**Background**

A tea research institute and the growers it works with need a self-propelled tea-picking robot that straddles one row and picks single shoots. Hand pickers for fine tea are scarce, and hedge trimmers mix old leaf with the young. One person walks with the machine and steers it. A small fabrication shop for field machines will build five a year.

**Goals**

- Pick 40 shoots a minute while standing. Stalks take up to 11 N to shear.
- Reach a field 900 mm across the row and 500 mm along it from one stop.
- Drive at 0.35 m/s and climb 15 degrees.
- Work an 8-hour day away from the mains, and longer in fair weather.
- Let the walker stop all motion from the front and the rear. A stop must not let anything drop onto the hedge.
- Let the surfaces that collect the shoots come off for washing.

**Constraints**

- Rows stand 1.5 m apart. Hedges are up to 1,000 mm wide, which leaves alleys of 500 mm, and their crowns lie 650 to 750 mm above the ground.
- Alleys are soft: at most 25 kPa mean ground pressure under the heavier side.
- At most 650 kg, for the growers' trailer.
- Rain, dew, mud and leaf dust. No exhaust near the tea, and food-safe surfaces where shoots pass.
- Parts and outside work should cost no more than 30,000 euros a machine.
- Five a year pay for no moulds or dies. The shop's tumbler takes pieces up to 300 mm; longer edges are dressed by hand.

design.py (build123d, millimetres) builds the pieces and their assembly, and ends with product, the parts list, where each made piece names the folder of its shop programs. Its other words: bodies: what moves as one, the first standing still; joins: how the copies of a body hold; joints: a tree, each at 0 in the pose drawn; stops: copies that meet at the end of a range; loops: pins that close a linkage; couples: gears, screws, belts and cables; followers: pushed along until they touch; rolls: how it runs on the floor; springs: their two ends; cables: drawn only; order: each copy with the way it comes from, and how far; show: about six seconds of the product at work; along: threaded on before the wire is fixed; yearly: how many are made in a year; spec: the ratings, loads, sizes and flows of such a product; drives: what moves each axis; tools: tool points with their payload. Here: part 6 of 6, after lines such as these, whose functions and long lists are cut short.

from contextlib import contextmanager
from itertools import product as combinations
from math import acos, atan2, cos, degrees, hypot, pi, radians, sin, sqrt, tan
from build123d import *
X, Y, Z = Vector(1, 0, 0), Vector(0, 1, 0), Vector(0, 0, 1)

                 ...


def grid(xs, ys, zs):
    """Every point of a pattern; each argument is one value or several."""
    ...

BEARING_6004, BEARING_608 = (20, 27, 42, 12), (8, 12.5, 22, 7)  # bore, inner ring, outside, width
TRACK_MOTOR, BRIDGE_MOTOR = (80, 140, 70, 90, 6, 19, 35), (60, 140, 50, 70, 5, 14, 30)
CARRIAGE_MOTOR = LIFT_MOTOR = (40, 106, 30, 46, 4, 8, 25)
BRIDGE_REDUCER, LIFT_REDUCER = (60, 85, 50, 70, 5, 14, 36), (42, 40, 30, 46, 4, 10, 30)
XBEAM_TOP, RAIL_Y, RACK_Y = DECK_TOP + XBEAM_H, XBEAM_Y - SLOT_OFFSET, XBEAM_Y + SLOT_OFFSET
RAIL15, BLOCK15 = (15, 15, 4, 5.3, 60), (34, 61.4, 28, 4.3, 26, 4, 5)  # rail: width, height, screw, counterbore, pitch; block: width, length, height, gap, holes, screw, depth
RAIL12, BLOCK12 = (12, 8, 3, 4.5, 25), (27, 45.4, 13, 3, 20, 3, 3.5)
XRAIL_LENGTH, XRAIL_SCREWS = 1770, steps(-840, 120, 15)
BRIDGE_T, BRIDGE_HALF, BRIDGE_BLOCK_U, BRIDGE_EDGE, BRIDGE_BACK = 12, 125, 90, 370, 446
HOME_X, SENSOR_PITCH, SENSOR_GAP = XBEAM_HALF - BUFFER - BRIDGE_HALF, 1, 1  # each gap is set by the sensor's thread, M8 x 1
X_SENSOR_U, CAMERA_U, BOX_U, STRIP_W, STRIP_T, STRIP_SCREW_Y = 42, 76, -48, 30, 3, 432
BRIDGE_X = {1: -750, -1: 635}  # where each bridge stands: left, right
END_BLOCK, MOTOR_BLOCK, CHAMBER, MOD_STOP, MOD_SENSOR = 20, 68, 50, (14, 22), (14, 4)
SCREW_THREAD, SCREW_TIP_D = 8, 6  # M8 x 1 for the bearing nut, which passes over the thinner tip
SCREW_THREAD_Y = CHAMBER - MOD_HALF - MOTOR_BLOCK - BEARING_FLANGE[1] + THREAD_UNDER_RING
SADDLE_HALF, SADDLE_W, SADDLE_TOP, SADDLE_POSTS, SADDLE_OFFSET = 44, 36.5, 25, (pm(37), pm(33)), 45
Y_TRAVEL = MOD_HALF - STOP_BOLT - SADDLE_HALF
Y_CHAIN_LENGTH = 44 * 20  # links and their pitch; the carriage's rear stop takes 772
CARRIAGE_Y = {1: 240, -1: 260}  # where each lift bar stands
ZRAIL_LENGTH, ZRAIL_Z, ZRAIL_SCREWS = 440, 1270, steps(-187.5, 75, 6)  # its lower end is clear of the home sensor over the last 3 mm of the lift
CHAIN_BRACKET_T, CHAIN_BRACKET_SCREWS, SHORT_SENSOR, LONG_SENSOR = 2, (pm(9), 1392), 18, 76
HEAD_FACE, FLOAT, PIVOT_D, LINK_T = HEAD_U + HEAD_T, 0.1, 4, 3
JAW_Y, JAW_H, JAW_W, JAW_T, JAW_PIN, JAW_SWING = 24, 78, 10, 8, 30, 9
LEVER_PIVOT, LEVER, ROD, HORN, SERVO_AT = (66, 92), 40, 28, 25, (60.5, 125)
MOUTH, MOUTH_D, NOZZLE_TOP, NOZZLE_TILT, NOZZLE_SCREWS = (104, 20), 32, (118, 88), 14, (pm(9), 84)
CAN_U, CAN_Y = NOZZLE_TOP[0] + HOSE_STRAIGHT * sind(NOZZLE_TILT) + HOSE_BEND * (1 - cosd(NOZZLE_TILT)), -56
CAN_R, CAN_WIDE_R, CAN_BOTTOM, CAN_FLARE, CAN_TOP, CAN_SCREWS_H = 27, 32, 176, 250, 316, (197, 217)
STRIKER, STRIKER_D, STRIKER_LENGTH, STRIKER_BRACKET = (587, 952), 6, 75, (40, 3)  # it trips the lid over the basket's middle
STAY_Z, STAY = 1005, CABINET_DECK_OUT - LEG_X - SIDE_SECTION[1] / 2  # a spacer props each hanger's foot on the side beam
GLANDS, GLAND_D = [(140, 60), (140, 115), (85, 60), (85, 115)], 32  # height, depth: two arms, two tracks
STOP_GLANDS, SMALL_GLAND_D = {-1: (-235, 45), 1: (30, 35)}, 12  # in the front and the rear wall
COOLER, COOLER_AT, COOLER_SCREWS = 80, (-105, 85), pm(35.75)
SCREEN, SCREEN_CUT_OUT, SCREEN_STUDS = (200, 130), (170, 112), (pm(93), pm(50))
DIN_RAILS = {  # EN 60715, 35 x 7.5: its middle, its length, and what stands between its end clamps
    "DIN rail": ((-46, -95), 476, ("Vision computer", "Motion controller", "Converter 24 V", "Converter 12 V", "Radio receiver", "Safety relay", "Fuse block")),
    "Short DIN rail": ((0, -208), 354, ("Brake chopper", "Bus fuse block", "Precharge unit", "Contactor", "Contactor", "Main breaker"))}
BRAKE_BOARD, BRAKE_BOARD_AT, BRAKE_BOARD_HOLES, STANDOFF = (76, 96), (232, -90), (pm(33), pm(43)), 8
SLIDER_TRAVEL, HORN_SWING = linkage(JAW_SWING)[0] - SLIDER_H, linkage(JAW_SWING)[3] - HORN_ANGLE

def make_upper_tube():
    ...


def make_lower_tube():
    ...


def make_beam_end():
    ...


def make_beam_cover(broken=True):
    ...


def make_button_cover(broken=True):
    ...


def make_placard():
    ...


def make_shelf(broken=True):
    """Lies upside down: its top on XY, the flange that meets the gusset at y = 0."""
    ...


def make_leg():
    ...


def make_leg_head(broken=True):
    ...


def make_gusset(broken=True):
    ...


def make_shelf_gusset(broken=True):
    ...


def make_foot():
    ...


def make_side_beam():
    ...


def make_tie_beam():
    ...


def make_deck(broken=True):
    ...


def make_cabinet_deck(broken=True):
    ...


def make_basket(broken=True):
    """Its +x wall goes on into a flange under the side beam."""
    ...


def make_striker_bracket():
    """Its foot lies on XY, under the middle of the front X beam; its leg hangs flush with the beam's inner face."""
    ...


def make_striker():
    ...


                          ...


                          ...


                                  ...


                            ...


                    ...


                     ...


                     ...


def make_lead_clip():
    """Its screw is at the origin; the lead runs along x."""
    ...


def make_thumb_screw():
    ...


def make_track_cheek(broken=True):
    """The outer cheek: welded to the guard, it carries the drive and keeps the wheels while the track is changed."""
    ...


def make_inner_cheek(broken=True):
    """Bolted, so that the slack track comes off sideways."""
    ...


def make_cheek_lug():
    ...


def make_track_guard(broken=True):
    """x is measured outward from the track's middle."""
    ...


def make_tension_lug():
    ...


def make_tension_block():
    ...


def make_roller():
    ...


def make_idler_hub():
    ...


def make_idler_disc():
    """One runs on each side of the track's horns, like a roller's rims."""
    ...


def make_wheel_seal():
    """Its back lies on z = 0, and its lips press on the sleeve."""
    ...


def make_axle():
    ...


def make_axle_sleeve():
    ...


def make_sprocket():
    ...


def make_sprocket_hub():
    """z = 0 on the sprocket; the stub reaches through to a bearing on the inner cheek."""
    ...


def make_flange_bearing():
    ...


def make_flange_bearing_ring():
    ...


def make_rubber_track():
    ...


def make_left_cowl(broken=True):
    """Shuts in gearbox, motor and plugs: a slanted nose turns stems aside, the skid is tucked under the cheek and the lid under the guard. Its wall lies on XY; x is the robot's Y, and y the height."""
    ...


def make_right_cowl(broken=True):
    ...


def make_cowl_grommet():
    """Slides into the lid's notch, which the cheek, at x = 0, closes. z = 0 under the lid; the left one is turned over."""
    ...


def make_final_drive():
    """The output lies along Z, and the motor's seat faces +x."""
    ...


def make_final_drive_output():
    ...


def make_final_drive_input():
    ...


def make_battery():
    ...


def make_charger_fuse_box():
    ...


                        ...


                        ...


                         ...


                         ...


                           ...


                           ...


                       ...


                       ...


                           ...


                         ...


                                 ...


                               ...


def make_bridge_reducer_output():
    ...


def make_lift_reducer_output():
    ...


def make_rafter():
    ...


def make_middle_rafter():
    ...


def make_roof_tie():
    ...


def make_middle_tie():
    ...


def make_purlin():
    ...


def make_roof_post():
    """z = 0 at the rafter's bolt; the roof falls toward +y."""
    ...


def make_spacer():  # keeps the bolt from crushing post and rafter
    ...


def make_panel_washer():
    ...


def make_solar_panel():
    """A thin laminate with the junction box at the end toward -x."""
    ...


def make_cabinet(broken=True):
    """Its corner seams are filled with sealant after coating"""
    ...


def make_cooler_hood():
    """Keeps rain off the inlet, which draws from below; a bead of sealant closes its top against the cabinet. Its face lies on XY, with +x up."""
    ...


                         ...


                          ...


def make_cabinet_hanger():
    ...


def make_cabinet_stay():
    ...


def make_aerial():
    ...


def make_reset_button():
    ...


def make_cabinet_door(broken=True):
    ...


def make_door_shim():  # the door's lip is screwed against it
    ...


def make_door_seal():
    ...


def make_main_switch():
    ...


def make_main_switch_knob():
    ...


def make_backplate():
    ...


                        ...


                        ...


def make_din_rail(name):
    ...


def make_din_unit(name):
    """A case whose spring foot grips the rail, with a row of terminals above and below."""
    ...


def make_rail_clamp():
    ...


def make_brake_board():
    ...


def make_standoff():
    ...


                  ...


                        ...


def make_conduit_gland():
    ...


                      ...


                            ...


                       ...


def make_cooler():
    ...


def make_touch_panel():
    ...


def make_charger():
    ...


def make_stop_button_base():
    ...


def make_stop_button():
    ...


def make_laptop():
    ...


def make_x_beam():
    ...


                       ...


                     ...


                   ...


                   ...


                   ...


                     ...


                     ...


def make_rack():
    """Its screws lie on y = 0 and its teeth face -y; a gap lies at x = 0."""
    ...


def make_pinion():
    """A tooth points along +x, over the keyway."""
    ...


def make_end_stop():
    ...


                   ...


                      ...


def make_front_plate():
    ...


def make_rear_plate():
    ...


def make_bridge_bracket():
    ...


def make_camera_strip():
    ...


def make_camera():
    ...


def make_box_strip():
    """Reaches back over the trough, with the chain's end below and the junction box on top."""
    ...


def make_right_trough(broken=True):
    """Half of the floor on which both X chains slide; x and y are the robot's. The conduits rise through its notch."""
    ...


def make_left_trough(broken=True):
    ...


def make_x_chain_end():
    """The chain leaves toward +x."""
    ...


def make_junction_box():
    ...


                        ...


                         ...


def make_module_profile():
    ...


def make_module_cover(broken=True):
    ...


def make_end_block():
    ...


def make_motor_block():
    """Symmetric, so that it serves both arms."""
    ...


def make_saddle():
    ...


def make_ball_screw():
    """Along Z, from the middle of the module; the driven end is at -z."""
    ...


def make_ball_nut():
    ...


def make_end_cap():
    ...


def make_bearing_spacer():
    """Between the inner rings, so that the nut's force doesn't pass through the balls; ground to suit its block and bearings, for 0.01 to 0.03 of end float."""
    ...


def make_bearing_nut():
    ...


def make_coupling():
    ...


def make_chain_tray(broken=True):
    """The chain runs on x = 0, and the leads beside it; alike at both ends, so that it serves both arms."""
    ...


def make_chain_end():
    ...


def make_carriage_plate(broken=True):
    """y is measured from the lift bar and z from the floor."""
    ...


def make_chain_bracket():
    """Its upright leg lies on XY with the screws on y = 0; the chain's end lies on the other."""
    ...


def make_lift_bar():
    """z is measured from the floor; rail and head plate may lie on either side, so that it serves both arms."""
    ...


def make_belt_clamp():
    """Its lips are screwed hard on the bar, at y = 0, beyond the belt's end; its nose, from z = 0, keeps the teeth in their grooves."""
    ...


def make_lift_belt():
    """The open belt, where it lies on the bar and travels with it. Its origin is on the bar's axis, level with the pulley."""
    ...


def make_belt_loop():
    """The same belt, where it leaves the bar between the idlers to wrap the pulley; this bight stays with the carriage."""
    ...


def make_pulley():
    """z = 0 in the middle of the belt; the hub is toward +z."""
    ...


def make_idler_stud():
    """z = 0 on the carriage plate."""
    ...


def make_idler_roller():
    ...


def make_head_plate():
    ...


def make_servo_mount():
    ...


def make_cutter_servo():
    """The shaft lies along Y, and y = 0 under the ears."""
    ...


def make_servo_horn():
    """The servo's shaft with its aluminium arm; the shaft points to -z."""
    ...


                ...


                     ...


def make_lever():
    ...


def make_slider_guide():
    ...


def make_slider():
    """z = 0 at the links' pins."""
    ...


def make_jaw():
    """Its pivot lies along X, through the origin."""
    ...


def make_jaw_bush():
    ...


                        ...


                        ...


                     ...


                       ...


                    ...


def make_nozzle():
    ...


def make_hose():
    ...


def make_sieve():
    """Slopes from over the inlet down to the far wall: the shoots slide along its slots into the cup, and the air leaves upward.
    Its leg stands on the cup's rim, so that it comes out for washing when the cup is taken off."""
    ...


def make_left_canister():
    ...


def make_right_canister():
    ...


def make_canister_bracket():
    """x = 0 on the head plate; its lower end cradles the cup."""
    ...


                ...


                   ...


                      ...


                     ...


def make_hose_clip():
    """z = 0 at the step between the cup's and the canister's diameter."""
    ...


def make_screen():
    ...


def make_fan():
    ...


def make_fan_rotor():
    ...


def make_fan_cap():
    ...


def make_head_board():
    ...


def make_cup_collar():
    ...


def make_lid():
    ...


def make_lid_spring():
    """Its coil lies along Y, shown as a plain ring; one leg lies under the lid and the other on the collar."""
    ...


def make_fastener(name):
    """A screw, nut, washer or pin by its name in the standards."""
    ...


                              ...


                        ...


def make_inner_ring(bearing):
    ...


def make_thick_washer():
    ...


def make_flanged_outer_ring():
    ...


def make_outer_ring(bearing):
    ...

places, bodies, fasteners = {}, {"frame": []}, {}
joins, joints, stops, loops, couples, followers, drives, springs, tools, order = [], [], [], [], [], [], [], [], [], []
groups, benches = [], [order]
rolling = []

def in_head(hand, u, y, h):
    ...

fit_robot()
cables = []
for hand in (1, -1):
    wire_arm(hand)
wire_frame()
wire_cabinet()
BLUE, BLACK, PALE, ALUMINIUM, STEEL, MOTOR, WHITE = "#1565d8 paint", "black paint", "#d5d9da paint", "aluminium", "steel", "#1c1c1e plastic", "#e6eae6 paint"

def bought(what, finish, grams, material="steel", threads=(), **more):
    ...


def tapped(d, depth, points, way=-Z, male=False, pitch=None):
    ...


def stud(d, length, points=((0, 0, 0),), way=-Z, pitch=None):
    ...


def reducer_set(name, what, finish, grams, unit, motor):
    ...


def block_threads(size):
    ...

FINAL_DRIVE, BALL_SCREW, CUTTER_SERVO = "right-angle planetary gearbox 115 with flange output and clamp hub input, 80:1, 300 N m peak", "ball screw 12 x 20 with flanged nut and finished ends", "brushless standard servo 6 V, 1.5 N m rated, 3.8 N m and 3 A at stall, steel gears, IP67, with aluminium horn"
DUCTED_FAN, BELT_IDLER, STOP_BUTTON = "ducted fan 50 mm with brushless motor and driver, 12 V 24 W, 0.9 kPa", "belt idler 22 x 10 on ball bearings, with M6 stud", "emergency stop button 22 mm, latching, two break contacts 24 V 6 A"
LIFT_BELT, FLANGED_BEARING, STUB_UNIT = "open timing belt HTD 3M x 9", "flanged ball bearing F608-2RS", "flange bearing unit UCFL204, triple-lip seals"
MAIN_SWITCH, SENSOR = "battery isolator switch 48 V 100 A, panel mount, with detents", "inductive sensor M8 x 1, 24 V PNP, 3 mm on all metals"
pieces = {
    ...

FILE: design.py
    **reducer_set("Bridge reducer", "planetary reducer 60 with keyed shaft and clamp hub input, 5:1", ALUMINIUM, 1000, BRIDGE_REDUCER, BRIDGE_MOTOR),
    **reducer_set("Lift reducer", "planetary reducer 42 with clamp hub input, 3:1", "#b3a483 paint", 280, LIFT_REDUCER, LIFT_MOTOR),
    **{f"Bearing {size} {part} ring": {"bought": f"BEARING {size}"} for size in ("6004", "608") for part in ("inner", "outer")},
    "Bearing F608 inner ring": bought(FLANGED_BEARING, STEEL, 4),
    "Bearing F608 outer ring": bought(FLANGED_BEARING, STEEL, 9),
    "Battery": bought("lithium iron phosphate battery 48 V 100 Ah in a steel case, with BMS, thermistors and 100 A fuse", "#2b2d30 paint", 50000),
    "Charger fuse box": bought("fuse box IP67 with three DC fuses 10 A 80 V, and glands", MOTOR, 220, "PC"),
    "Panel washer": bought("sealing washer 4.3 x 12, stainless with bonded EPDM", "stainless steel", 0.7, "stainless steel"),
    "Solar panel": bought("semi-flexible solar panel 100 W, 1050 x 570", "#c9cbd8 plastic", 2200, "PET"),
    "Solar charger": bought("MPPT boost charger 48 V 300 W, IP67", "#8d918c paint", 1100, "aluminium"),
    "Spacer": bought("spacer sleeve 8 x 5.3 x 40", "zinc steel", 9),
    "X rail": bought("profile rail HGR15 x 1770", STEEL, 2570),
    "Y rail": bought("profile rail HGR15 x 740", STEEL, 1070),
    "Z rail": bought(f"miniature profile rail MGN12 x {ZRAIL_LENGTH}", STEEL, 290),
    "Guide block 15": bought("linear ball guide block HGH15CA", "#34302f steel", 180, "steel", block_threads(BLOCK15)),
    "Guide block 12": bought("linear ball guide block MGN12H", STEEL, 54, "steel", block_threads(BLOCK12)),
    "Rail strip": bought("T-slot nut strip, slot 8, tapped M4", "zinc steel", 1170, "steel", tapped(4, 6, grid(XRAIL_SCREWS, 0, 0))),
    "Slot nut": bought("T-slot nut, slot 8, M6", "zinc steel", 12, "steel", tapped(6, 6, [(0, 0, 0)])),
    "Rack": bought("gear rack module 1.5, 15 x 20, drilled", "blackened steel", 3780),
    "Buffer": bought("rubber buffer 16 x 10 with M5 stud", "black rubber", 6, "rubber", stud(5, 8)),
    "Stop bolt": bought("urethane-tipped stop bolt 10 x 56, M5", "blackened steel", 30, "steel", stud(5, 8)),
    "Ball screw": bought(BALL_SCREW, STEEL, 700, "steel", stud(8, SCREW_THREAD, [(0, 0, SCREW_THREAD_Y)], pitch=1)),
    "Ball nut": bought(BALL_SCREW, STEEL, 160),
    "Small diamond pin": bought("diamond locating pin 3 x 16, hardened and ground, shank 3 m6, head 2.97 x 8", STEEL, 0.7),
    "Diamond pin": bought("diamond locating pin 6 x 20, hardened and ground, shank 6 m6, head 5.97 x 8", STEEL, 3.7),
    "End cap": bought("sealing end cap 22 x 7, rubber on a steel cup", "black rubber", 4, "rubber"),
    "Bearing spacer": bought("ground spacer sleeve 8 x 12 x 7, with 0.3 of stock to be ground to suit", STEEL, 3.5),
    "Bearing nut": bought("all-metal self-locking hexagon nut M8 x 1, with a collar for the inner ring", "blackened steel", 6, "steel", tapped(8, 6, [(0, 0, 6)], pitch=1)),
    "Coupling": bought("jaw coupling 25 x 30 with clamp hubs, bores 6 and 8", ALUMINIUM, 32, "aluminium"),
    "Pulley": bought("timing pulley HTD 3M, 40 teeth, bore 10", ALUMINIUM, 42, "aluminium", tapped(4, 7, [(12, 0, 11)], -X)),
    "Lift belt": bought(LIFT_BELT, "black rubber", 11, "rubber"),
    "Belt loop": bought(LIFT_BELT, "black rubber", 3, "rubber"),
    "Chain end": bought(f"end bracket with strain relief, sold with its cable chain 15 x 25, R 80, {Y_CHAIN_LENGTH} long", "black plastic", 22, "PA6"),
    "X chain end": bought("end bracket with strain relief, sold with its cable chain 18 x 35, R 38, 760 long", "black plastic", 18, "PA6"),
    "Thumb screw": bought("knurled thumb screw DIN 464 M6 x 10", "stainless steel", 28, "stainless steel", stud(6, 10)),
    "Idler stud": bought(BELT_IDLER, STEEL, 19, "steel", stud(6, 9)),
    "Idler roller": bought(BELT_IDLER, STEEL, 22),
    "Long sensor": bought(f"{SENSOR}, {LONG_SENSOR} long", "chrome", 20, "brass", stud(8, LONG_SENSOR, way=Z, pitch=SENSOR_PITCH)),
    "Short sensor": bought(f"{SENSOR}, {SHORT_SENSOR} long", "chrome", 6, "brass", stud(8, SHORT_SENSOR, way=Z, pitch=SENSOR_PITCH)),
    "Stereo camera": bought("stereo depth camera, USB 3, 5 V 3 W", "#2a2c2e paint", 110, "aluminium", tapped(4, 8, grid(pm(8), 0, 0), Z)),
    "Junction box": bought("junction box IP67 with six keyed M12 sockets", MOTOR, 120, "ABS"),
    "Cutter servo": bought(CUTTER_SERVO, MOTOR, 76, "aluminium"),
    "Servo horn": bought(CUTTER_SERVO, ALUMINIUM, 5, "aluminium", tapped(3, LINK_T, [(HORN, 0, LINK_T / 2)])),
    "Link pin": bought("shoulder screw 4 x 3.2, M3", "stainless steel", 1, "stainless steel", stud(3, LINK_T)),
    "Slider pin": bought("shoulder screw 4 x 6.2, M3", "stainless steel", 1.5, "stainless steel", stud(3, 5)),
    "Jaw pin": bought("ground shoulder screw 5 x 10.2, M4 x 10, class 12.9", "blackened steel", 3.5, "steel", stud(4, 10)),
    "Jaw bush": bought("dry-running polymer plain bearing 5 x 6 x 10, food grade", "#3f6fb0 plastic", 0.2, "acetal (POM)"),
    "Hose": bought("clear food-grade silicone hose 32 x 38", "clear", 50, "silicone"),
    "Hose clip": bought("stepped hose clip 54 to 50 with two bands, rubber-lined", "blackened steel", 22),
    "Cable tie": bought("cable tie 3 x 250", "black plastic", 1, "PA6"),
    "Neck tie": bought("cable tie 3 x 200", "black plastic", 1, "PA6"),
    "Leg tie": bought("cable tie 4.8 x 370", "black plastic", 2, "PA6"),
    "Post tie": bought("cable tie 4.8 x 160", "black plastic", 1, "PA6"),
    "Tray tie": bought("cable tie 4.8 x 120", "black plastic", 1, "PA6"),
    "Lead clip": bought("P-clip for a 5 mm cable, M4", "black plastic", 1, "PA6"),
    "Cowl grommet": bought("split slot-in grommet for 3 mm sheet, bores 10 and 6, EPDM", "black rubber", 8, "rubber"),
    "Battery conduit mount": bought("screw mount with cable tie 5 x 160", "black plastic", 3, "PA6"),
    "Big tie mount": bought("screw mount with cable tie 5 x 200", "black plastic", 3, "PA6"),
    "Conduit mount": bought("screw mount with cable tie 5 x 250", "black plastic", 3, "PA6"),
    "Small tie mount": bought("screw mount with cable tie 5 x 120", "black plastic", 2, "PA6"),
    "Striker": bought(f"hardened stainless shaft {STRIKER_D} x {STRIKER_LENGTH}, one end tapped M3", "stainless steel", 16, "stainless steel", tapped(3, 9, [(0, 0, 0)], Z)),
    "Thick washer": bought("washer DIN 7349 3.2 x 9 x 1", "zinc steel", 0.4),
    "Fan": bought(DUCTED_FAN, MOTOR, 60, "PA6"),
    "Fan rotor": bought(DUCTED_FAN, MOTOR, 15, "PA6"),
    "Servo drive": bought("servo drive 48 V, 12 A, 36 A peak, EtherCAT, with safe torque off and a separate logic supply 24 V 4 W", "#3a3d42 plastic", 520, "aluminium"),
    "Track drive": bought("servo drive 48 V, 20 A, 60 A peak, EtherCAT, with safe torque off and a separate logic supply 24 V 4 W", "#3a3d42 plastic", 900, "aluminium"),
    **{name: bought(f"top-hat rail EN 60715 35 x 7.5 x {length}", "zinc steel", round(0.32 * length)) for name, (_, length, _) in DIN_RAILS.items()},
    "Vision computer": bought("fanless vision computer with GPU, 24 V 60 W, with DIN rail clip", "#2a2c2e paint", 1900, "aluminium"),
    "Motion controller": bought("EtherCAT motion controller with I/O, 24 V 8 W, with DIN rail clip", "#8a8f94 plastic", 350, "PC"),
    "Converter 24 V": bought("DC converter 48 V to 24 V 240 W, with DIN rail clip", ALUMINIUM, 760, "aluminium"),
    "Converter 12 V": bought("DC converter 48 V to 12 V 240 W, with DIN rail clip", ALUMINIUM, 760, "aluminium"),
    "Radio receiver": bought("radio remote receiver with CAN output and stop channel, 24 V 2 W, with DIN rail clip", "#8a8f94 plastic", 140, "PC"),
    "Aerial": bought("puck aerial for the radio remote, IP67, M12 stud, with coaxial lead", "black plastic", 60, "ABS", stud(SMALL_GLAND_D, 9, pitch=1.5)),
    "Safety relay": bought("two-channel safety relay 24 V, three instant and three delayed contacts 8 A, monitored reset, with DIN rail clip", "yellow plastic", 520, "PC"),
    "Reset button": bought("piezo push button 22 mm, IP68, 24 V, with no moving part", "stainless steel", 30, "stainless steel", stud(22, 18, pitch=1)),
    "Fuse block": bought("twelve fuse terminals with DC fuses 5 x 20, 1 to 10 A, and their bridges, with DIN rail clip", "#d8d8d2 plastic", 230, "PA6"),
    "Bus fuse block": bought("nine fuse terminals on a common 63 A feed, with blade fuses 80 V: one of 10 A, six of 15 A and two of 30 A, with DIN rail clip", "#d8d8d2 plastic", 260, "PA6"),
    "Rail clamp": bought("end clamp for top-hat rail, with screw", "#8a8f94 plastic", 12, "PA6"),
    "Main switch": bought(MAIN_SWITCH, "black plastic", 160, "PC"),
    "Main switch knob": bought(MAIN_SWITCH, "black plastic", 25, "PC"),
    "Contactor": bought("DC contactor 80 A with mirror contact, coil 24 V, with DIN rail clip", "#d8d8d2 plastic", 480, "PA6"),
    "Precharge unit": bought("precharge unit 48 V: resistor 22 ohm and a relay that closes at 90% of the supply, with DIN rail clip", "#8a8f94 plastic", 160, "PC"),
    "Brake chopper": bought("brake chopper 48 V with its resistor and thermostat, clamps at 60 V, 1.5 kW peak, with DIN rail clip", ALUMINIUM, 600, "aluminium"),
    "Cabinet stay": bought("hexagon standoff M6 x 100, male and female", "zinc steel", 65, "steel", stud(6, 10) + tapped(6, 18, [(0, 0, STAY)])),
    "Main breaker": bought("two-pole DC circuit breaker 63 A, with DIN rail clip", "#d8d8d2 plastic", 260, "PA6"),
    "Standoff": bought("hexagon standoff M3 x 8, male and female", "brass", 2, "brass", stud(3, 4) + tapped(3, 6, [(0, 0, STANDOFF)])),
    "Gland": bought("gland M32, with an insert for its cables", "black plastic", 32, "PA6", stud(GLAND_D, 9, pitch=1.5)),
    "Conduit gland": bought("gland M32 for corrugated conduit 28.5 x 23", "black plastic", 36, "PA6", stud(GLAND_D, 9, pitch=1.5)),
    "Gland nut": bought("gland lock nut M32", "black plastic", 3, "PA6", tapped(GLAND_D, 5, [(0, 0, 5)], pitch=1.5)),
    "Small gland": bought("cable gland M12", "black plastic", 4, "PA6", stud(SMALL_GLAND_D, 9, pitch=1.5)),
    "Small gland nut": bought("gland lock nut M12", "black plastic", 1, "PA6", tapped(SMALL_GLAND_D, 5, [(0, 0, 5)], pitch=1.5)),
    "Cooler": bought("fan 80 mm, 24 V 3 W", MOTOR, 110, "PBT", tapped(4, 25, grid(COOLER_SCREWS, COOLER_SCREWS, 25))),
    "Inlet filter": bought("fan filter 80 mm with washable mat and insect mesh, IP54", "black plastic", 30, "ABS"),
    "Outlet filter": bought("fan filter 120 mm with washable mat and insect mesh, IP54", "black plastic", 55, "ABS"),
    "Touch panel": bought("7 inch touch panel with its panel gasket, 24 V 6 W", "#3b3d40 plastic", 600, "ABS", stud(4, 8, grid(*SCREEN_STUDS, 0))),
    "Stop button base": bought(STOP_BUTTON, "yellow plastic", 70, "PA6", stud(22, 12, pitch=1)),
    "Stop button": bought(STOP_BUTTON, "red plastic", 15, "PA6"),
    "Button nut": bought("ring nut M22 x 1", "black plastic", 3, "PA6", tapped(22, 6, [(0, 0, 6)], pitch=1)),
    "Laptop": bought("operator's laptop, closed", "#5a4046 plastic", 1900, "ABS", prop=True),
    **{piece: {"bought": standard} for piece, standard in fasteners.items()},
}
pieces["Tension lug"]["threads"] = tapped(8, 12, [(0, 0, 6)])
pieces["End block"]["threads"] = tapped(8, END_BLOCK, [(-MOD_SENSOR[0], 0, MOD_SENSOR[1])], -Y, pitch=SENSOR_PITCH)
pieces["Rear plate"]["threads"] = tapped(8, BRIDGE_T, [(X_SENSOR_U, RACK_Y - RAIL_Y, BRIDGE_T / 2)], pitch=SENSOR_PITCH)


def laid(piece, shape):
    return [place * shape for place in places[piece]]


if __name__ == "__main__":
    assembly = Compound(children=[
        *laid("Track guard", make_track_guard()),  # Track guard
        *laid("Track cheek", make_track_cheek()),  # Track cheek
        *laid("Tension lug", make_tension_lug()),  # Tension lug
        *laid("Final drive", make_final_drive()),  # Final drive
        *laid("Final drive output", make_final_drive_output()),  # Final drive output
        *laid("Final drive input", make_final_drive_input()),  # Final drive input
        *laid("Cap screw M6x16", make_fastener("ISO4762 M6x16")),  # Cap screw M6x16
        *laid("Track motor", make_track_motor()),  # Track motor
        *laid("Track rotor", make_track_rotor()),  # Track rotor
        *laid("Cap screw M6x20", make_fastener("ISO4762 M6x20")),  # Cap screw M6x20
        *laid("Sprocket hub", make_sprocket_hub()),  # Sprocket hub
        *laid("Sprocket", make_sprocket()),  # Sprocket
        *laid("Cap screw M8x80", make_fastener("ISO4762 M8x80")),  # Cap screw M8x80
        *laid("Roller", make_roller()),  # Roller
        *laid("Axle", make_axle()),  # Axle
        *laid("Bearing 6004 inner ring", make_inner_ring(BEARING_6004)),  # Bearing 6004 inner ring
        *laid("Bearing 6004 outer ring", make_outer_ring(BEARING_6004)),  # Bearing 6004 outer ring
        *laid("Wheel seal", make_wheel_seal()),  # Wheel seal
        *laid("Axle sleeve", make_axle_sleeve()),  # Axle sleeve
        *laid("Idler hub", make_idler_hub()),  # Idler hub
        *laid("Idler disc", make_idler_disc()),  # Idler disc
        *laid("Cap screw M6x25", make_fastener("ISO4762 M6x25")),  # Cap screw M6x25
        *laid("Tension block", make_tension_block()),  # Tension block
        *laid("Cap screw M10x40", make_fastener("ISO4762 M10x40")),  # Cap screw M10x40
        *laid("Cap screw M10x25", make_fastener("ISO4762 M10x25")),  # Cap screw M10x25
        *laid("Nut M8", make_fastener("ISO4032 M8")),  # Nut M8
        *laid("Hexagon bolt M8x70", make_fastener("ISO4017 M8x70")),  # Hexagon bolt M8x70
        *laid("Rubber track", make_rubber_track()),  # Rubber track
        *laid("Inner cheek", make_inner_cheek()),  # Inner cheek
        *laid("Cheek lug", make_cheek_lug()),  # Cheek lug
        *laid("Cap screw M8x16", make_fastener("ISO4762 M8x16")),  # Cap screw M8x16
        *laid("Flange bearing", make_flange_bearing()),  # Flange bearing
        *laid("Flange bearing ring", make_flange_bearing_ring()),  # Flange bearing ring
        *laid("Cap screw M10x20", make_fastener("ISO4762 M10x20")),  # Cap screw M10x20
        *laid("Set screw M6x6", make_fastener("ISO4026 M6x6")),  # Set screw M6x6
        *laid("Left cowl", make_left_cowl()),  # Left cowl
        *laid("Cowl grommet", make_cowl_grommet()),  # Cowl grommet
        *laid("Cap screw M6x10", make_fastener("ISO4762 M6x10")),  # Cap screw M6x10
        *laid("Right cowl", make_right_cowl()),  # Right cowl
        *laid("Battery", make_battery()),  # Battery
        *laid("Cap screw M8x12", make_fastener("ISO4762 M8x12")),  # Cap screw M8x12
        *laid("Charger fuse box", make_charger_fuse_box()),  # Charger fuse box
        *laid("Cap screw M5x12", make_fastener("ISO4762 M5x12")),  # Cap screw M5x12
        *laid("Side beam", make_side_beam()),  # Side beam
        *laid("Leg head", make_leg_head()),  # Leg head
        *laid("Leg", make_leg()),  # Leg
        *laid("Gusset", make_gusset()),  # Gusset
        *laid("Foot", make_foot()),  # Foot
        *laid("Tie beam", make_tie_beam()),  # Tie beam
        *laid("Shelf gusset", make_shelf_gusset()),  # Shelf gusset
        *laid("Lower tube", make_lower_tube()),  # Lower tube
        *laid("Upper tube", make_upper_tube()),  # Upper tube
        *laid("Beam end", make_beam_end()),  # Beam end
        *laid("Cap screw M12x30", make_fastener("ISO4762 M12x30")),  # Cap screw M12x30
        *laid("Lock nut M12", make_fastener("ISO10511 M12")),  # Lock nut M12
        *laid("Deck", make_deck()),  # Deck
        *laid("Cap screw M6x30", make_fastener("ISO4762 M6x30")),  # Cap screw M6x30
        *laid("Solar charger", make_charger()),  # Solar charger
        *laid("Cabinet deck", make_cabinet_deck()),  # Cabinet deck
        *laid("X beam", make_x_beam()),  # X beam
        *laid("Rail strip", make_rail_strip()),  # Rail strip
        *laid("Slot nut", make_slot_nut()),  # Slot nut
        *laid("X rail", make_x_rail()),  # X rail
        *laid("Cap screw M4x20", make_fastener("ISO4762 M4x20")),  # Cap screw M4x20
        *laid("Rack", make_rack()),  # Rack
        *laid("Guide block 15", make_block_15()),  # Guide block 15
        *laid("End stop", make_end_stop()),  # End stop
        *laid("Button screw M8x20", make_fastener("ISO7380 M8x20")),  # Button screw M8x20
        *laid("Module profile", make_module_profile()),  # Module profile
        *laid("Dowel 3x16", make_fastener("ISO2338 3x16")),  # Dowel 3x16
        *laid("Small diamond pin", make_small_diamond_pin()),  # Small diamond pin
        *laid("Y rail", make_y_rail()),  # Y rail
        *laid("Cap screw M4x16", make_fastener("ISO4762 M4x16")),  # Cap screw M4x16
        *laid("Saddle", make_saddle()),  # Saddle
        *laid("Ball screw", make_ball_screw()),  # Ball screw
        *laid("Ball nut", make_ball_nut()),  # Ball nut
        *laid("Bridge bracket", make_bridge_bracket()),  # Bridge bracket
        *laid("Cap screw M5x16", make_fastener("ISO4762 M5x16")),  # Cap screw M5x16
        *laid("Motor block", make_motor_block()),  # Motor block
        *laid("Bearing F608 inner ring", make_inner_ring(BEARING_608)),  # Bearing F608 inner ring
        *laid("Bearing F608 outer ring", make_flanged_outer_ring()),  # Bearing F608 outer ring
        *laid("Stop bolt", make_stop_bolt()),  # Stop bolt
        *laid("Cap screw M4x80", make_fastener("ISO4762 M4x80")),  # Cap screw M4x80
        *laid("Bearing spacer", make_bearing_spacer()),  # Bearing spacer
        *laid("Bearing nut", make_bearing_nut()),  # Bearing nut
        *laid("Coupling", make_coupling()),  # Coupling
        *laid("Carriage motor", make_carriage_motor()),  # Carriage motor
        *laid("Carriage rotor", make_carriage_rotor()),  # Carriage rotor
        *laid("Cap screw M4x12", make_fastener("ISO4762 M4x12")),  # Cap screw M4x12
        *laid("End block", make_end_block()),  # End block
        *laid("Bearing 608 inner ring", make_inner_ring(BEARING_608)),  # Bearing 608 inner ring
        *laid("Bearing 608 outer ring", make_outer_ring(BEARING_608)),  # Bearing 608 outer ring
        *laid("End cap", make_end_cap()),  # End cap
        *laid("Long sensor", make_long_sensor()),  # Long sensor
        *laid("Thin nut M8x1", make_fastener("ISO4035 M8x1")),  # Thin nut M8x1
        *laid("Cap screw M4x30", make_fastener("ISO4762 M4x30")),  # Cap screw M4x30
        *laid("Module cover", make_module_cover()),  # Module cover
        *laid("Button screw M4x8", make_fastener("ISO7380 M4x8")),  # Button screw M4x8
        *laid("Chain tray", make_chain_tray()),  # Chain tray
        *laid("Tray tie", make_tray_tie()),  # Tray tie
        *laid("Chain end", make_chain_end()),  # Chain end
        *laid("Carriage plate", make_carriage_plate()),  # Carriage plate
        *laid("Dowel 6x32", make_fastener("ISO2338 6x32")),  # Dowel 6x32
        *laid("Guide block 12", make_block_12()),  # Guide block 12
        *laid("Thick washer", make_thick_washer()),  # Thick washer
        *laid("Cap screw M3x14", make_fastener("ISO4762 M3x14")),  # Cap screw M3x14
        *laid("Lift reducer", make_lift_reducer()),  # Lift reducer
        *laid("Lift reducer output", make_lift_reducer_output()),  # Lift reducer output
        *laid("Lift reducer input", make_lift_reducer_input()),  # Lift reducer input
        *laid("Lift motor", make_lift_motor()),  # Lift motor
        *laid("Lift rotor", make_lift_rotor()),  # Lift rotor
        *laid("Pulley", make_pulley()),  # Pulley
        *laid("Set screw M4x6", make_fastener("ISO4026 M4x6")),  # Set screw M4x6
        *laid("Idler stud", make_idler_stud()),  # Idler stud
        *laid("Idler roller", make_idler_roller()),  # Idler roller
        *laid("Short sensor", make_short_sensor()),  # Short sensor
        *laid("Chain bracket", make_chain_bracket()),  # Chain bracket
        *laid("Cap screw M4x10", make_fastener("ISO4762 M4x10")),  # Cap screw M4x10
        *laid("Lock nut M4", make_fastener("ISO10511 M4")),  # Lock nut M4
        *laid("Lift bar", make_lift_bar()),  # Lift bar
        *laid("Z rail", make_z_rail()),  # Z rail
        *laid("Cap screw M3x10", make_fastener("ISO4762 M3x10")),  # Cap screw M3x10
        *laid("Head plate", make_head_plate()),  # Head plate
        *laid("Slider guide", make_slider_guide()),  # Slider guide
        *laid("Slider", make_slider()),  # Slider
        *laid("Jaw link", make_jaw_link()),  # Jaw link
        *laid("Link pin", make_link_pin()),  # Link pin
        *laid("Slider pin", make_slider_pin()),  # Slider pin
        *laid("Washer M4", make_fastener("ISO7089 M4")),  # Washer M4
        *laid("Jaw", make_jaw()),  # Jaw
        *laid("Jaw bush", make_jaw_bush()),  # Jaw bush
        *laid("Jaw pin", make_jaw_pin()),  # Jaw pin
        *laid("Lower blade", make_lower_blade()),  # Lower blade
        *laid("Cap screw M3x8", make_fastener("ISO4762 M3x8")),  # Cap screw M3x8
        *laid("Upper blade", make_upper_blade()),  # Upper blade
        *laid("Nozzle", make_nozzle()),  # Nozzle
        *laid("Tapping screw 2.9x13", make_fastener("TAPPING 2.9x13")),  # Tapping screw 2.9x13
        *laid("Lever", make_lever()),  # Lever
        *laid("Servo mount", make_servo_mount()),  # Servo mount
        *laid("Cutter servo", make_cutter_servo()),  # Cutter servo
        *laid("Servo horn", make_servo_horn()),  # Servo horn
        *laid("Rod", make_rod()),  # Rod
        *laid("Canister bracket", make_canister_bracket()),  # Canister bracket
        *laid("Hose", make_hose()),  # Hose
        *laid("Left canister", make_left_canister()),  # Left canister
        *laid("Screen", make_screen()),  # Screen
        *laid("Sieve", make_sieve()),  # Sieve
        *laid("Fan", make_fan()),  # Fan
        *laid("Fan rotor", make_fan_rotor()),  # Fan rotor
        *laid("Fan cap", make_fan_cap()),  # Fan cap
        *laid("Tapping screw 2.9x9.5", make_fastener("TAPPING 2.9x9.5")),  # Tapping screw 2.9x9.5
        *laid("Cable tie", make_cable_tie()),  # Cable tie
        *laid("Neck tie", make_neck_tie()),  # Neck tie
        *laid("Head board", make_head_board()),  # Head board
        *laid("Tapping screw 2.2x6.5", make_fastener("TAPPING 2.2x6.5")),  # Tapping screw 2.2x6.5
        *laid("Hose clip", make_hose_clip()),  # Hose clip
        *laid("Tapping screw 2.9x25", make_fastener("TAPPING 2.9x25")),  # Tapping screw 2.9x25
        *laid("Cup", make_cup()),  # Cup
        *laid("Cup collar", make_cup_collar()),  # Cup collar
        *laid("Lid", make_lid()),  # Lid
        *laid("Gasket", make_gasket()),  # Gasket
        *laid("Lid spring", make_lid_spring()),  # Lid spring
        *laid("Cap screw M3x30", make_fastener("ISO4762 M3x30")),  # Cap screw M3x30
        *laid("Lock nut M3", make_fastener("ISO10511 M3")),  # Lock nut M3

        *laid("Lift belt", make_lift_belt()),  # Lift belt
        *laid("Belt loop", make_belt_loop()),  # Belt loop
        *laid("Belt clamp", make_belt_clamp()),  # Belt clamp
        *laid("Lead clip", make_lead_clip()),  # Lead clip
        *laid("Button screw M4x10", make_fastener("ISO7380 M4x10")),  # Button screw M4x10
        *laid("Front plate", make_front_plate()),  # Front plate
        *laid("Dowel 6x20", make_fastener("ISO2338 6x20")),  # Dowel 6x20
        *laid("Diamond pin", make_diamond_pin()),  # Diamond pin
        *laid("Bridge reducer", make_bridge_reducer()),  # Bridge reducer
        *laid("Bridge reducer output", make_bridge_reducer_output()),  # Bridge reducer output
        *laid("Bridge reducer input", make_bridge_reducer_input()),  # Bridge reducer input
        *laid("Cap screw M5x20", make_fastener("ISO4762 M5x20")),  # Cap screw M5x20
        *laid("Pinion", make_pinion()),  # Pinion
        *laid("Bridge motor", make_bridge_motor()),  # Bridge motor
        *laid("Bridge rotor", make_bridge_rotor()),  # Bridge rotor
        *laid("Rear plate", make_rear_plate()),  # Rear plate
        *laid("Buffer", make_buffer()),  # Buffer
        *laid("Camera strip", make_camera_strip()),  # Camera strip
        *laid("Stereo camera", make_camera()),  # Stereo camera
        *laid("Left trough", make_left_trough()),  # Left trough
        *laid("X chain end", make_x_chain_end()),  # X chain end
        *laid("Button screw M4x12", make_fastener("ISO7380 M4x12")),  # Button screw M4x12
        *laid("Box strip", make_box_strip()),  # Box strip
        *laid("Junction box", make_junction_box()),  # Junction box
        *laid("Cap screw M4x6", make_fastener("ISO4762 M4x6")),  # Cap screw M4x6
        *laid("Right canister", make_right_canister()),  # Right canister
        *laid("Right trough", make_right_trough()),  # Right trough
        *laid("Cabinet stay", make_cabinet_stay()),  # Cabinet stay
        *laid("Cabinet", make_cabinet()),  # Cabinet
        *laid("Clinch nut M4", make_fastener("CLINCH M4")),  # Clinch nut M4
        *laid("Door shim", make_door_shim()),  # Door shim
        *laid("Backplate", make_backplate()),  # Backplate
        *laid("Servo drive", make_servo_drive()),  # Servo drive
        *laid("Track drive", make_track_drive()),  # Track drive
        *laid("Cap screw M4x8", make_fastener("ISO4762 M4x8")),  # Cap screw M4x8
        *laid("DIN rail", make_din_rail("DIN rail")),  # DIN rail
        *laid("Rail clamp", make_rail_clamp()),  # Rail clamp
        *laid("Vision computer", make_din_unit("Vision computer")),  # Vision computer
        *laid("Motion controller", make_din_unit("Motion controller")),  # Motion controller
        *laid("Converter 24 V", make_din_unit("Converter 24 V")),  # Converter 24 V
        *laid("Converter 12 V", make_din_unit("Converter 12 V")),  # Converter 12 V
        *laid("Radio receiver", make_din_unit("Radio receiver")),  # Radio receiver
        *laid("Safety relay", make_din_unit("Safety relay")),  # Safety relay
        *laid("Fuse block", make_din_unit("Fuse block")),  # Fuse block
        *laid("Bus fuse block", make_din_unit("Bus fuse block")),  # Bus fuse block
        *laid("Short DIN rail", make_din_rail("Short DIN rail")),  # Short DIN rail
        *laid("Brake chopper", make_din_unit("Brake chopper")),  # Brake chopper
        *laid("Precharge unit", make_din_unit("Precharge unit")),  # Precharge unit
        *laid("Contactor", make_din_unit("Contactor")),  # Contactor
        *laid("Main breaker", make_din_unit("Main breaker")),  # Main breaker
        *laid("Standoff", make_standoff()),  # Standoff
        *laid("Brake board", make_brake_board()),  # Brake board
        *laid("Cap screw M3x6", make_fastener("ISO4762 M3x6")),  # Cap screw M3x6
        *laid("Button screw M5x8", make_fastener("ISO7380 M5x8")),  # Button screw M5x8
        *laid("Cabinet hanger", make_cabinet_hanger()),  # Cabinet hanger
        *laid("Button screw M5x20", make_fastener("ISO7380 M5x20")),  # Button screw M5x20
        *laid("Conduit gland", make_conduit_gland()),  # Conduit gland
        *laid("Gland", make_gland()),  # Gland
        *laid("Gland nut", make_gland_nut()),  # Gland nut
        *laid("Small gland", make_small_gland()),  # Small gland
        *laid("Small gland nut", make_small_gland_nut()),  # Small gland nut
        *laid("Reset button", make_reset_button()),  # Reset button
        *laid("Button nut", make_button_nut()),  # Button nut
        *laid("Aerial", make_aerial()),  # Aerial
        *laid("Cooler", make_cooler()),  # Cooler
        *laid("Inlet filter", make_inlet_filter()),  # Inlet filter
        *laid("Outlet filter", make_outlet_filter()),  # Outlet filter
        *laid("Cooler hood", make_cooler_hood()),  # Cooler hood
        *laid("Main switch", make_main_switch()),  # Main switch
        *laid("Main switch knob", make_main_switch_knob()),  # Main switch knob
        *laid("Button screw M4x16", make_fastener("ISO7380 M4x16")),  # Button screw M4x16
        *laid("Cabinet door", make_cabinet_door()),  # Cabinet door
        *laid("Door seal", make_door_seal()),  # Door seal
        *laid("Touch panel", make_touch_panel()),  # Touch panel
        *laid("Nut M4", make_fastener("ISO4032 M4")),  # Nut M4
        *laid("Beam cover", make_beam_cover()),  # Beam cover
        *laid("Button cover", make_button_cover()),  # Button cover
        *laid("Stop button base", make_stop_button_base()),  # Stop button base
        *laid("Stop button", make_stop_button()),  # Stop button
        *laid("Placard", make_placard()),  # Placard
        *laid("Shelf", make_shelf()),  # Shelf
        *laid("Cap screw M6x12", make_fastener("ISO4762 M6x12")),  # Cap screw M6x12
        *laid("Laptop", make_laptop()),  # Laptop
        *laid("Roof post", make_roof_post()),  # Roof post
        *laid("Middle tie", make_middle_tie()),  # Middle tie
        *laid("Middle rafter", make_middle_rafter()),  # Middle rafter
        *laid("Roof tie", make_roof_tie()),  # Roof tie
        *laid("Rafter", make_rafter()),  # Rafter
        *laid("Purlin", make_purlin()),  # Purlin
        *laid("Spacer", make_spacer()),  # Spacer
        *laid("Washer M5", make_fastener("ISO7089 M5")),  # Washer M5
        *laid("Cap screw M5x50", make_fastener("ISO4762 M5x50")),  # Cap screw M5x50
        *laid("Lock nut M5", make_fastener("ISO10511 M5")),  # Lock nut M5
        *laid("Solar panel", make_solar_panel()),  # Solar panel
        *laid("Panel washer", make_panel_washer()),  # Panel washer
        *laid("Tapping screw 3.9x9.5", make_fastener("TAPPING 3.9x9.5")),  # Tapping screw 3.9x9.5
        *laid("Conduit mount", make_conduit_mount()),  # Conduit mount
        *laid("Small tie mount", make_small_tie_mount()),  # Small tie mount
        *laid("Big tie mount", make_big_tie_mount()),  # Big tie mount
        *laid("Battery conduit mount", make_battery_conduit_mount()),  # Battery conduit mount
        *laid("Leg tie", make_leg_tie()),  # Leg tie
        *laid("Post tie", make_post_tie()),  # Post tie
        *laid("Basket", make_basket()),  # Basket
        *laid("Striker", make_striker()),  # Striker
        *laid("Striker bracket", make_striker_bracket()),  # Striker bracket
        *laid("Button screw M3x10", make_fastener("ISO7380 M3x10")),  # Button screw M3x10
        *laid("Thumb screw", make_thumb_screw()),  # Thumb screw
    ])


def both_arms(**values):
    """A move of the left and the right arm's joints."""
    return {f"{side} {name}": pair[k] for name, pair in values.items() for k, side in enumerate(("left", "right"))}


def over_basket(reach):
    return [-hand * reach - BRIDGE_X[hand] for hand in (1, -1)]


STALK, DUMP_LIFT = 11, -23  # newtons to shear the toughest stalk; the lift's place over the basket
show = [
    {"move": {"roll": 400}, "seconds": 1},
    {"move": both_arms(bridge=(420, -330), carriage=(-150, -300), fan=(720, 720)), "seconds": 1},
    {"move": both_arms(lift=(-170, -130), fan=(1440, 1440)), "seconds": 0.6},
    {"move": both_arms(cutter=(HORN_SWING, HORN_SWING), fan=(2160, 2160)), "seconds": 0.4},
    {"move": both_arms(lift=(0, 0), cutter=(0, 0), fan=(2880, 2880)), "seconds": 0.6},
    {"move": both_arms(bridge=over_basket(HOME_X - 16), carriage=(-380, -400)), "seconds": 0.8},
    {"move": both_arms(carriage=[SADDLE_OFFSET - Y_TRAVEL + 1 - CARRIAGE_Y[hand] for hand in (1, -1)]), "seconds": 0.4},
    {"move": both_arms(lift=(DUMP_LIFT, DUMP_LIFT)), "seconds": 0.4},
    {"move": both_arms(bridge=over_basket(HOME_X - 5)), "seconds": 0.7},
]

product = {
    "name": "Tea-picking robot",
    "yearly": 5,
    "pieces": pieces,
    "bodies": bodies,
    "joins": joins,
    "joints": joints,
    "stops": stops,
    "loops": loops,
    "couples": couples,
    "springs": springs,
    "followers": followers,
    "drives": drives,
    "tools": tools,
    "rolls": {"along": Y, "wheels": rolling},
    "cables": cables,
    "order": groups + order,
    "show": show,
    "spec": {
        "grams": 550000, "volts": 48, "watts": 550, "run_hours": 8,
        "work": [{"drive": "left cutter", "by": "motor", "out": "left front jaw", "travel": JAW_SWING, "newtons": STALK * JAW_H, "rated": 1500}],
        "flows": [{"of": "air", "in": in_head(hand, MOUTH[0], 0, MOUTH[1] + 3), "out": in_head(hand, CAN_U + 17, CAN_Y + 3.75, CAN_TOP - 3)} for hand in (1, -1)],
    },
}
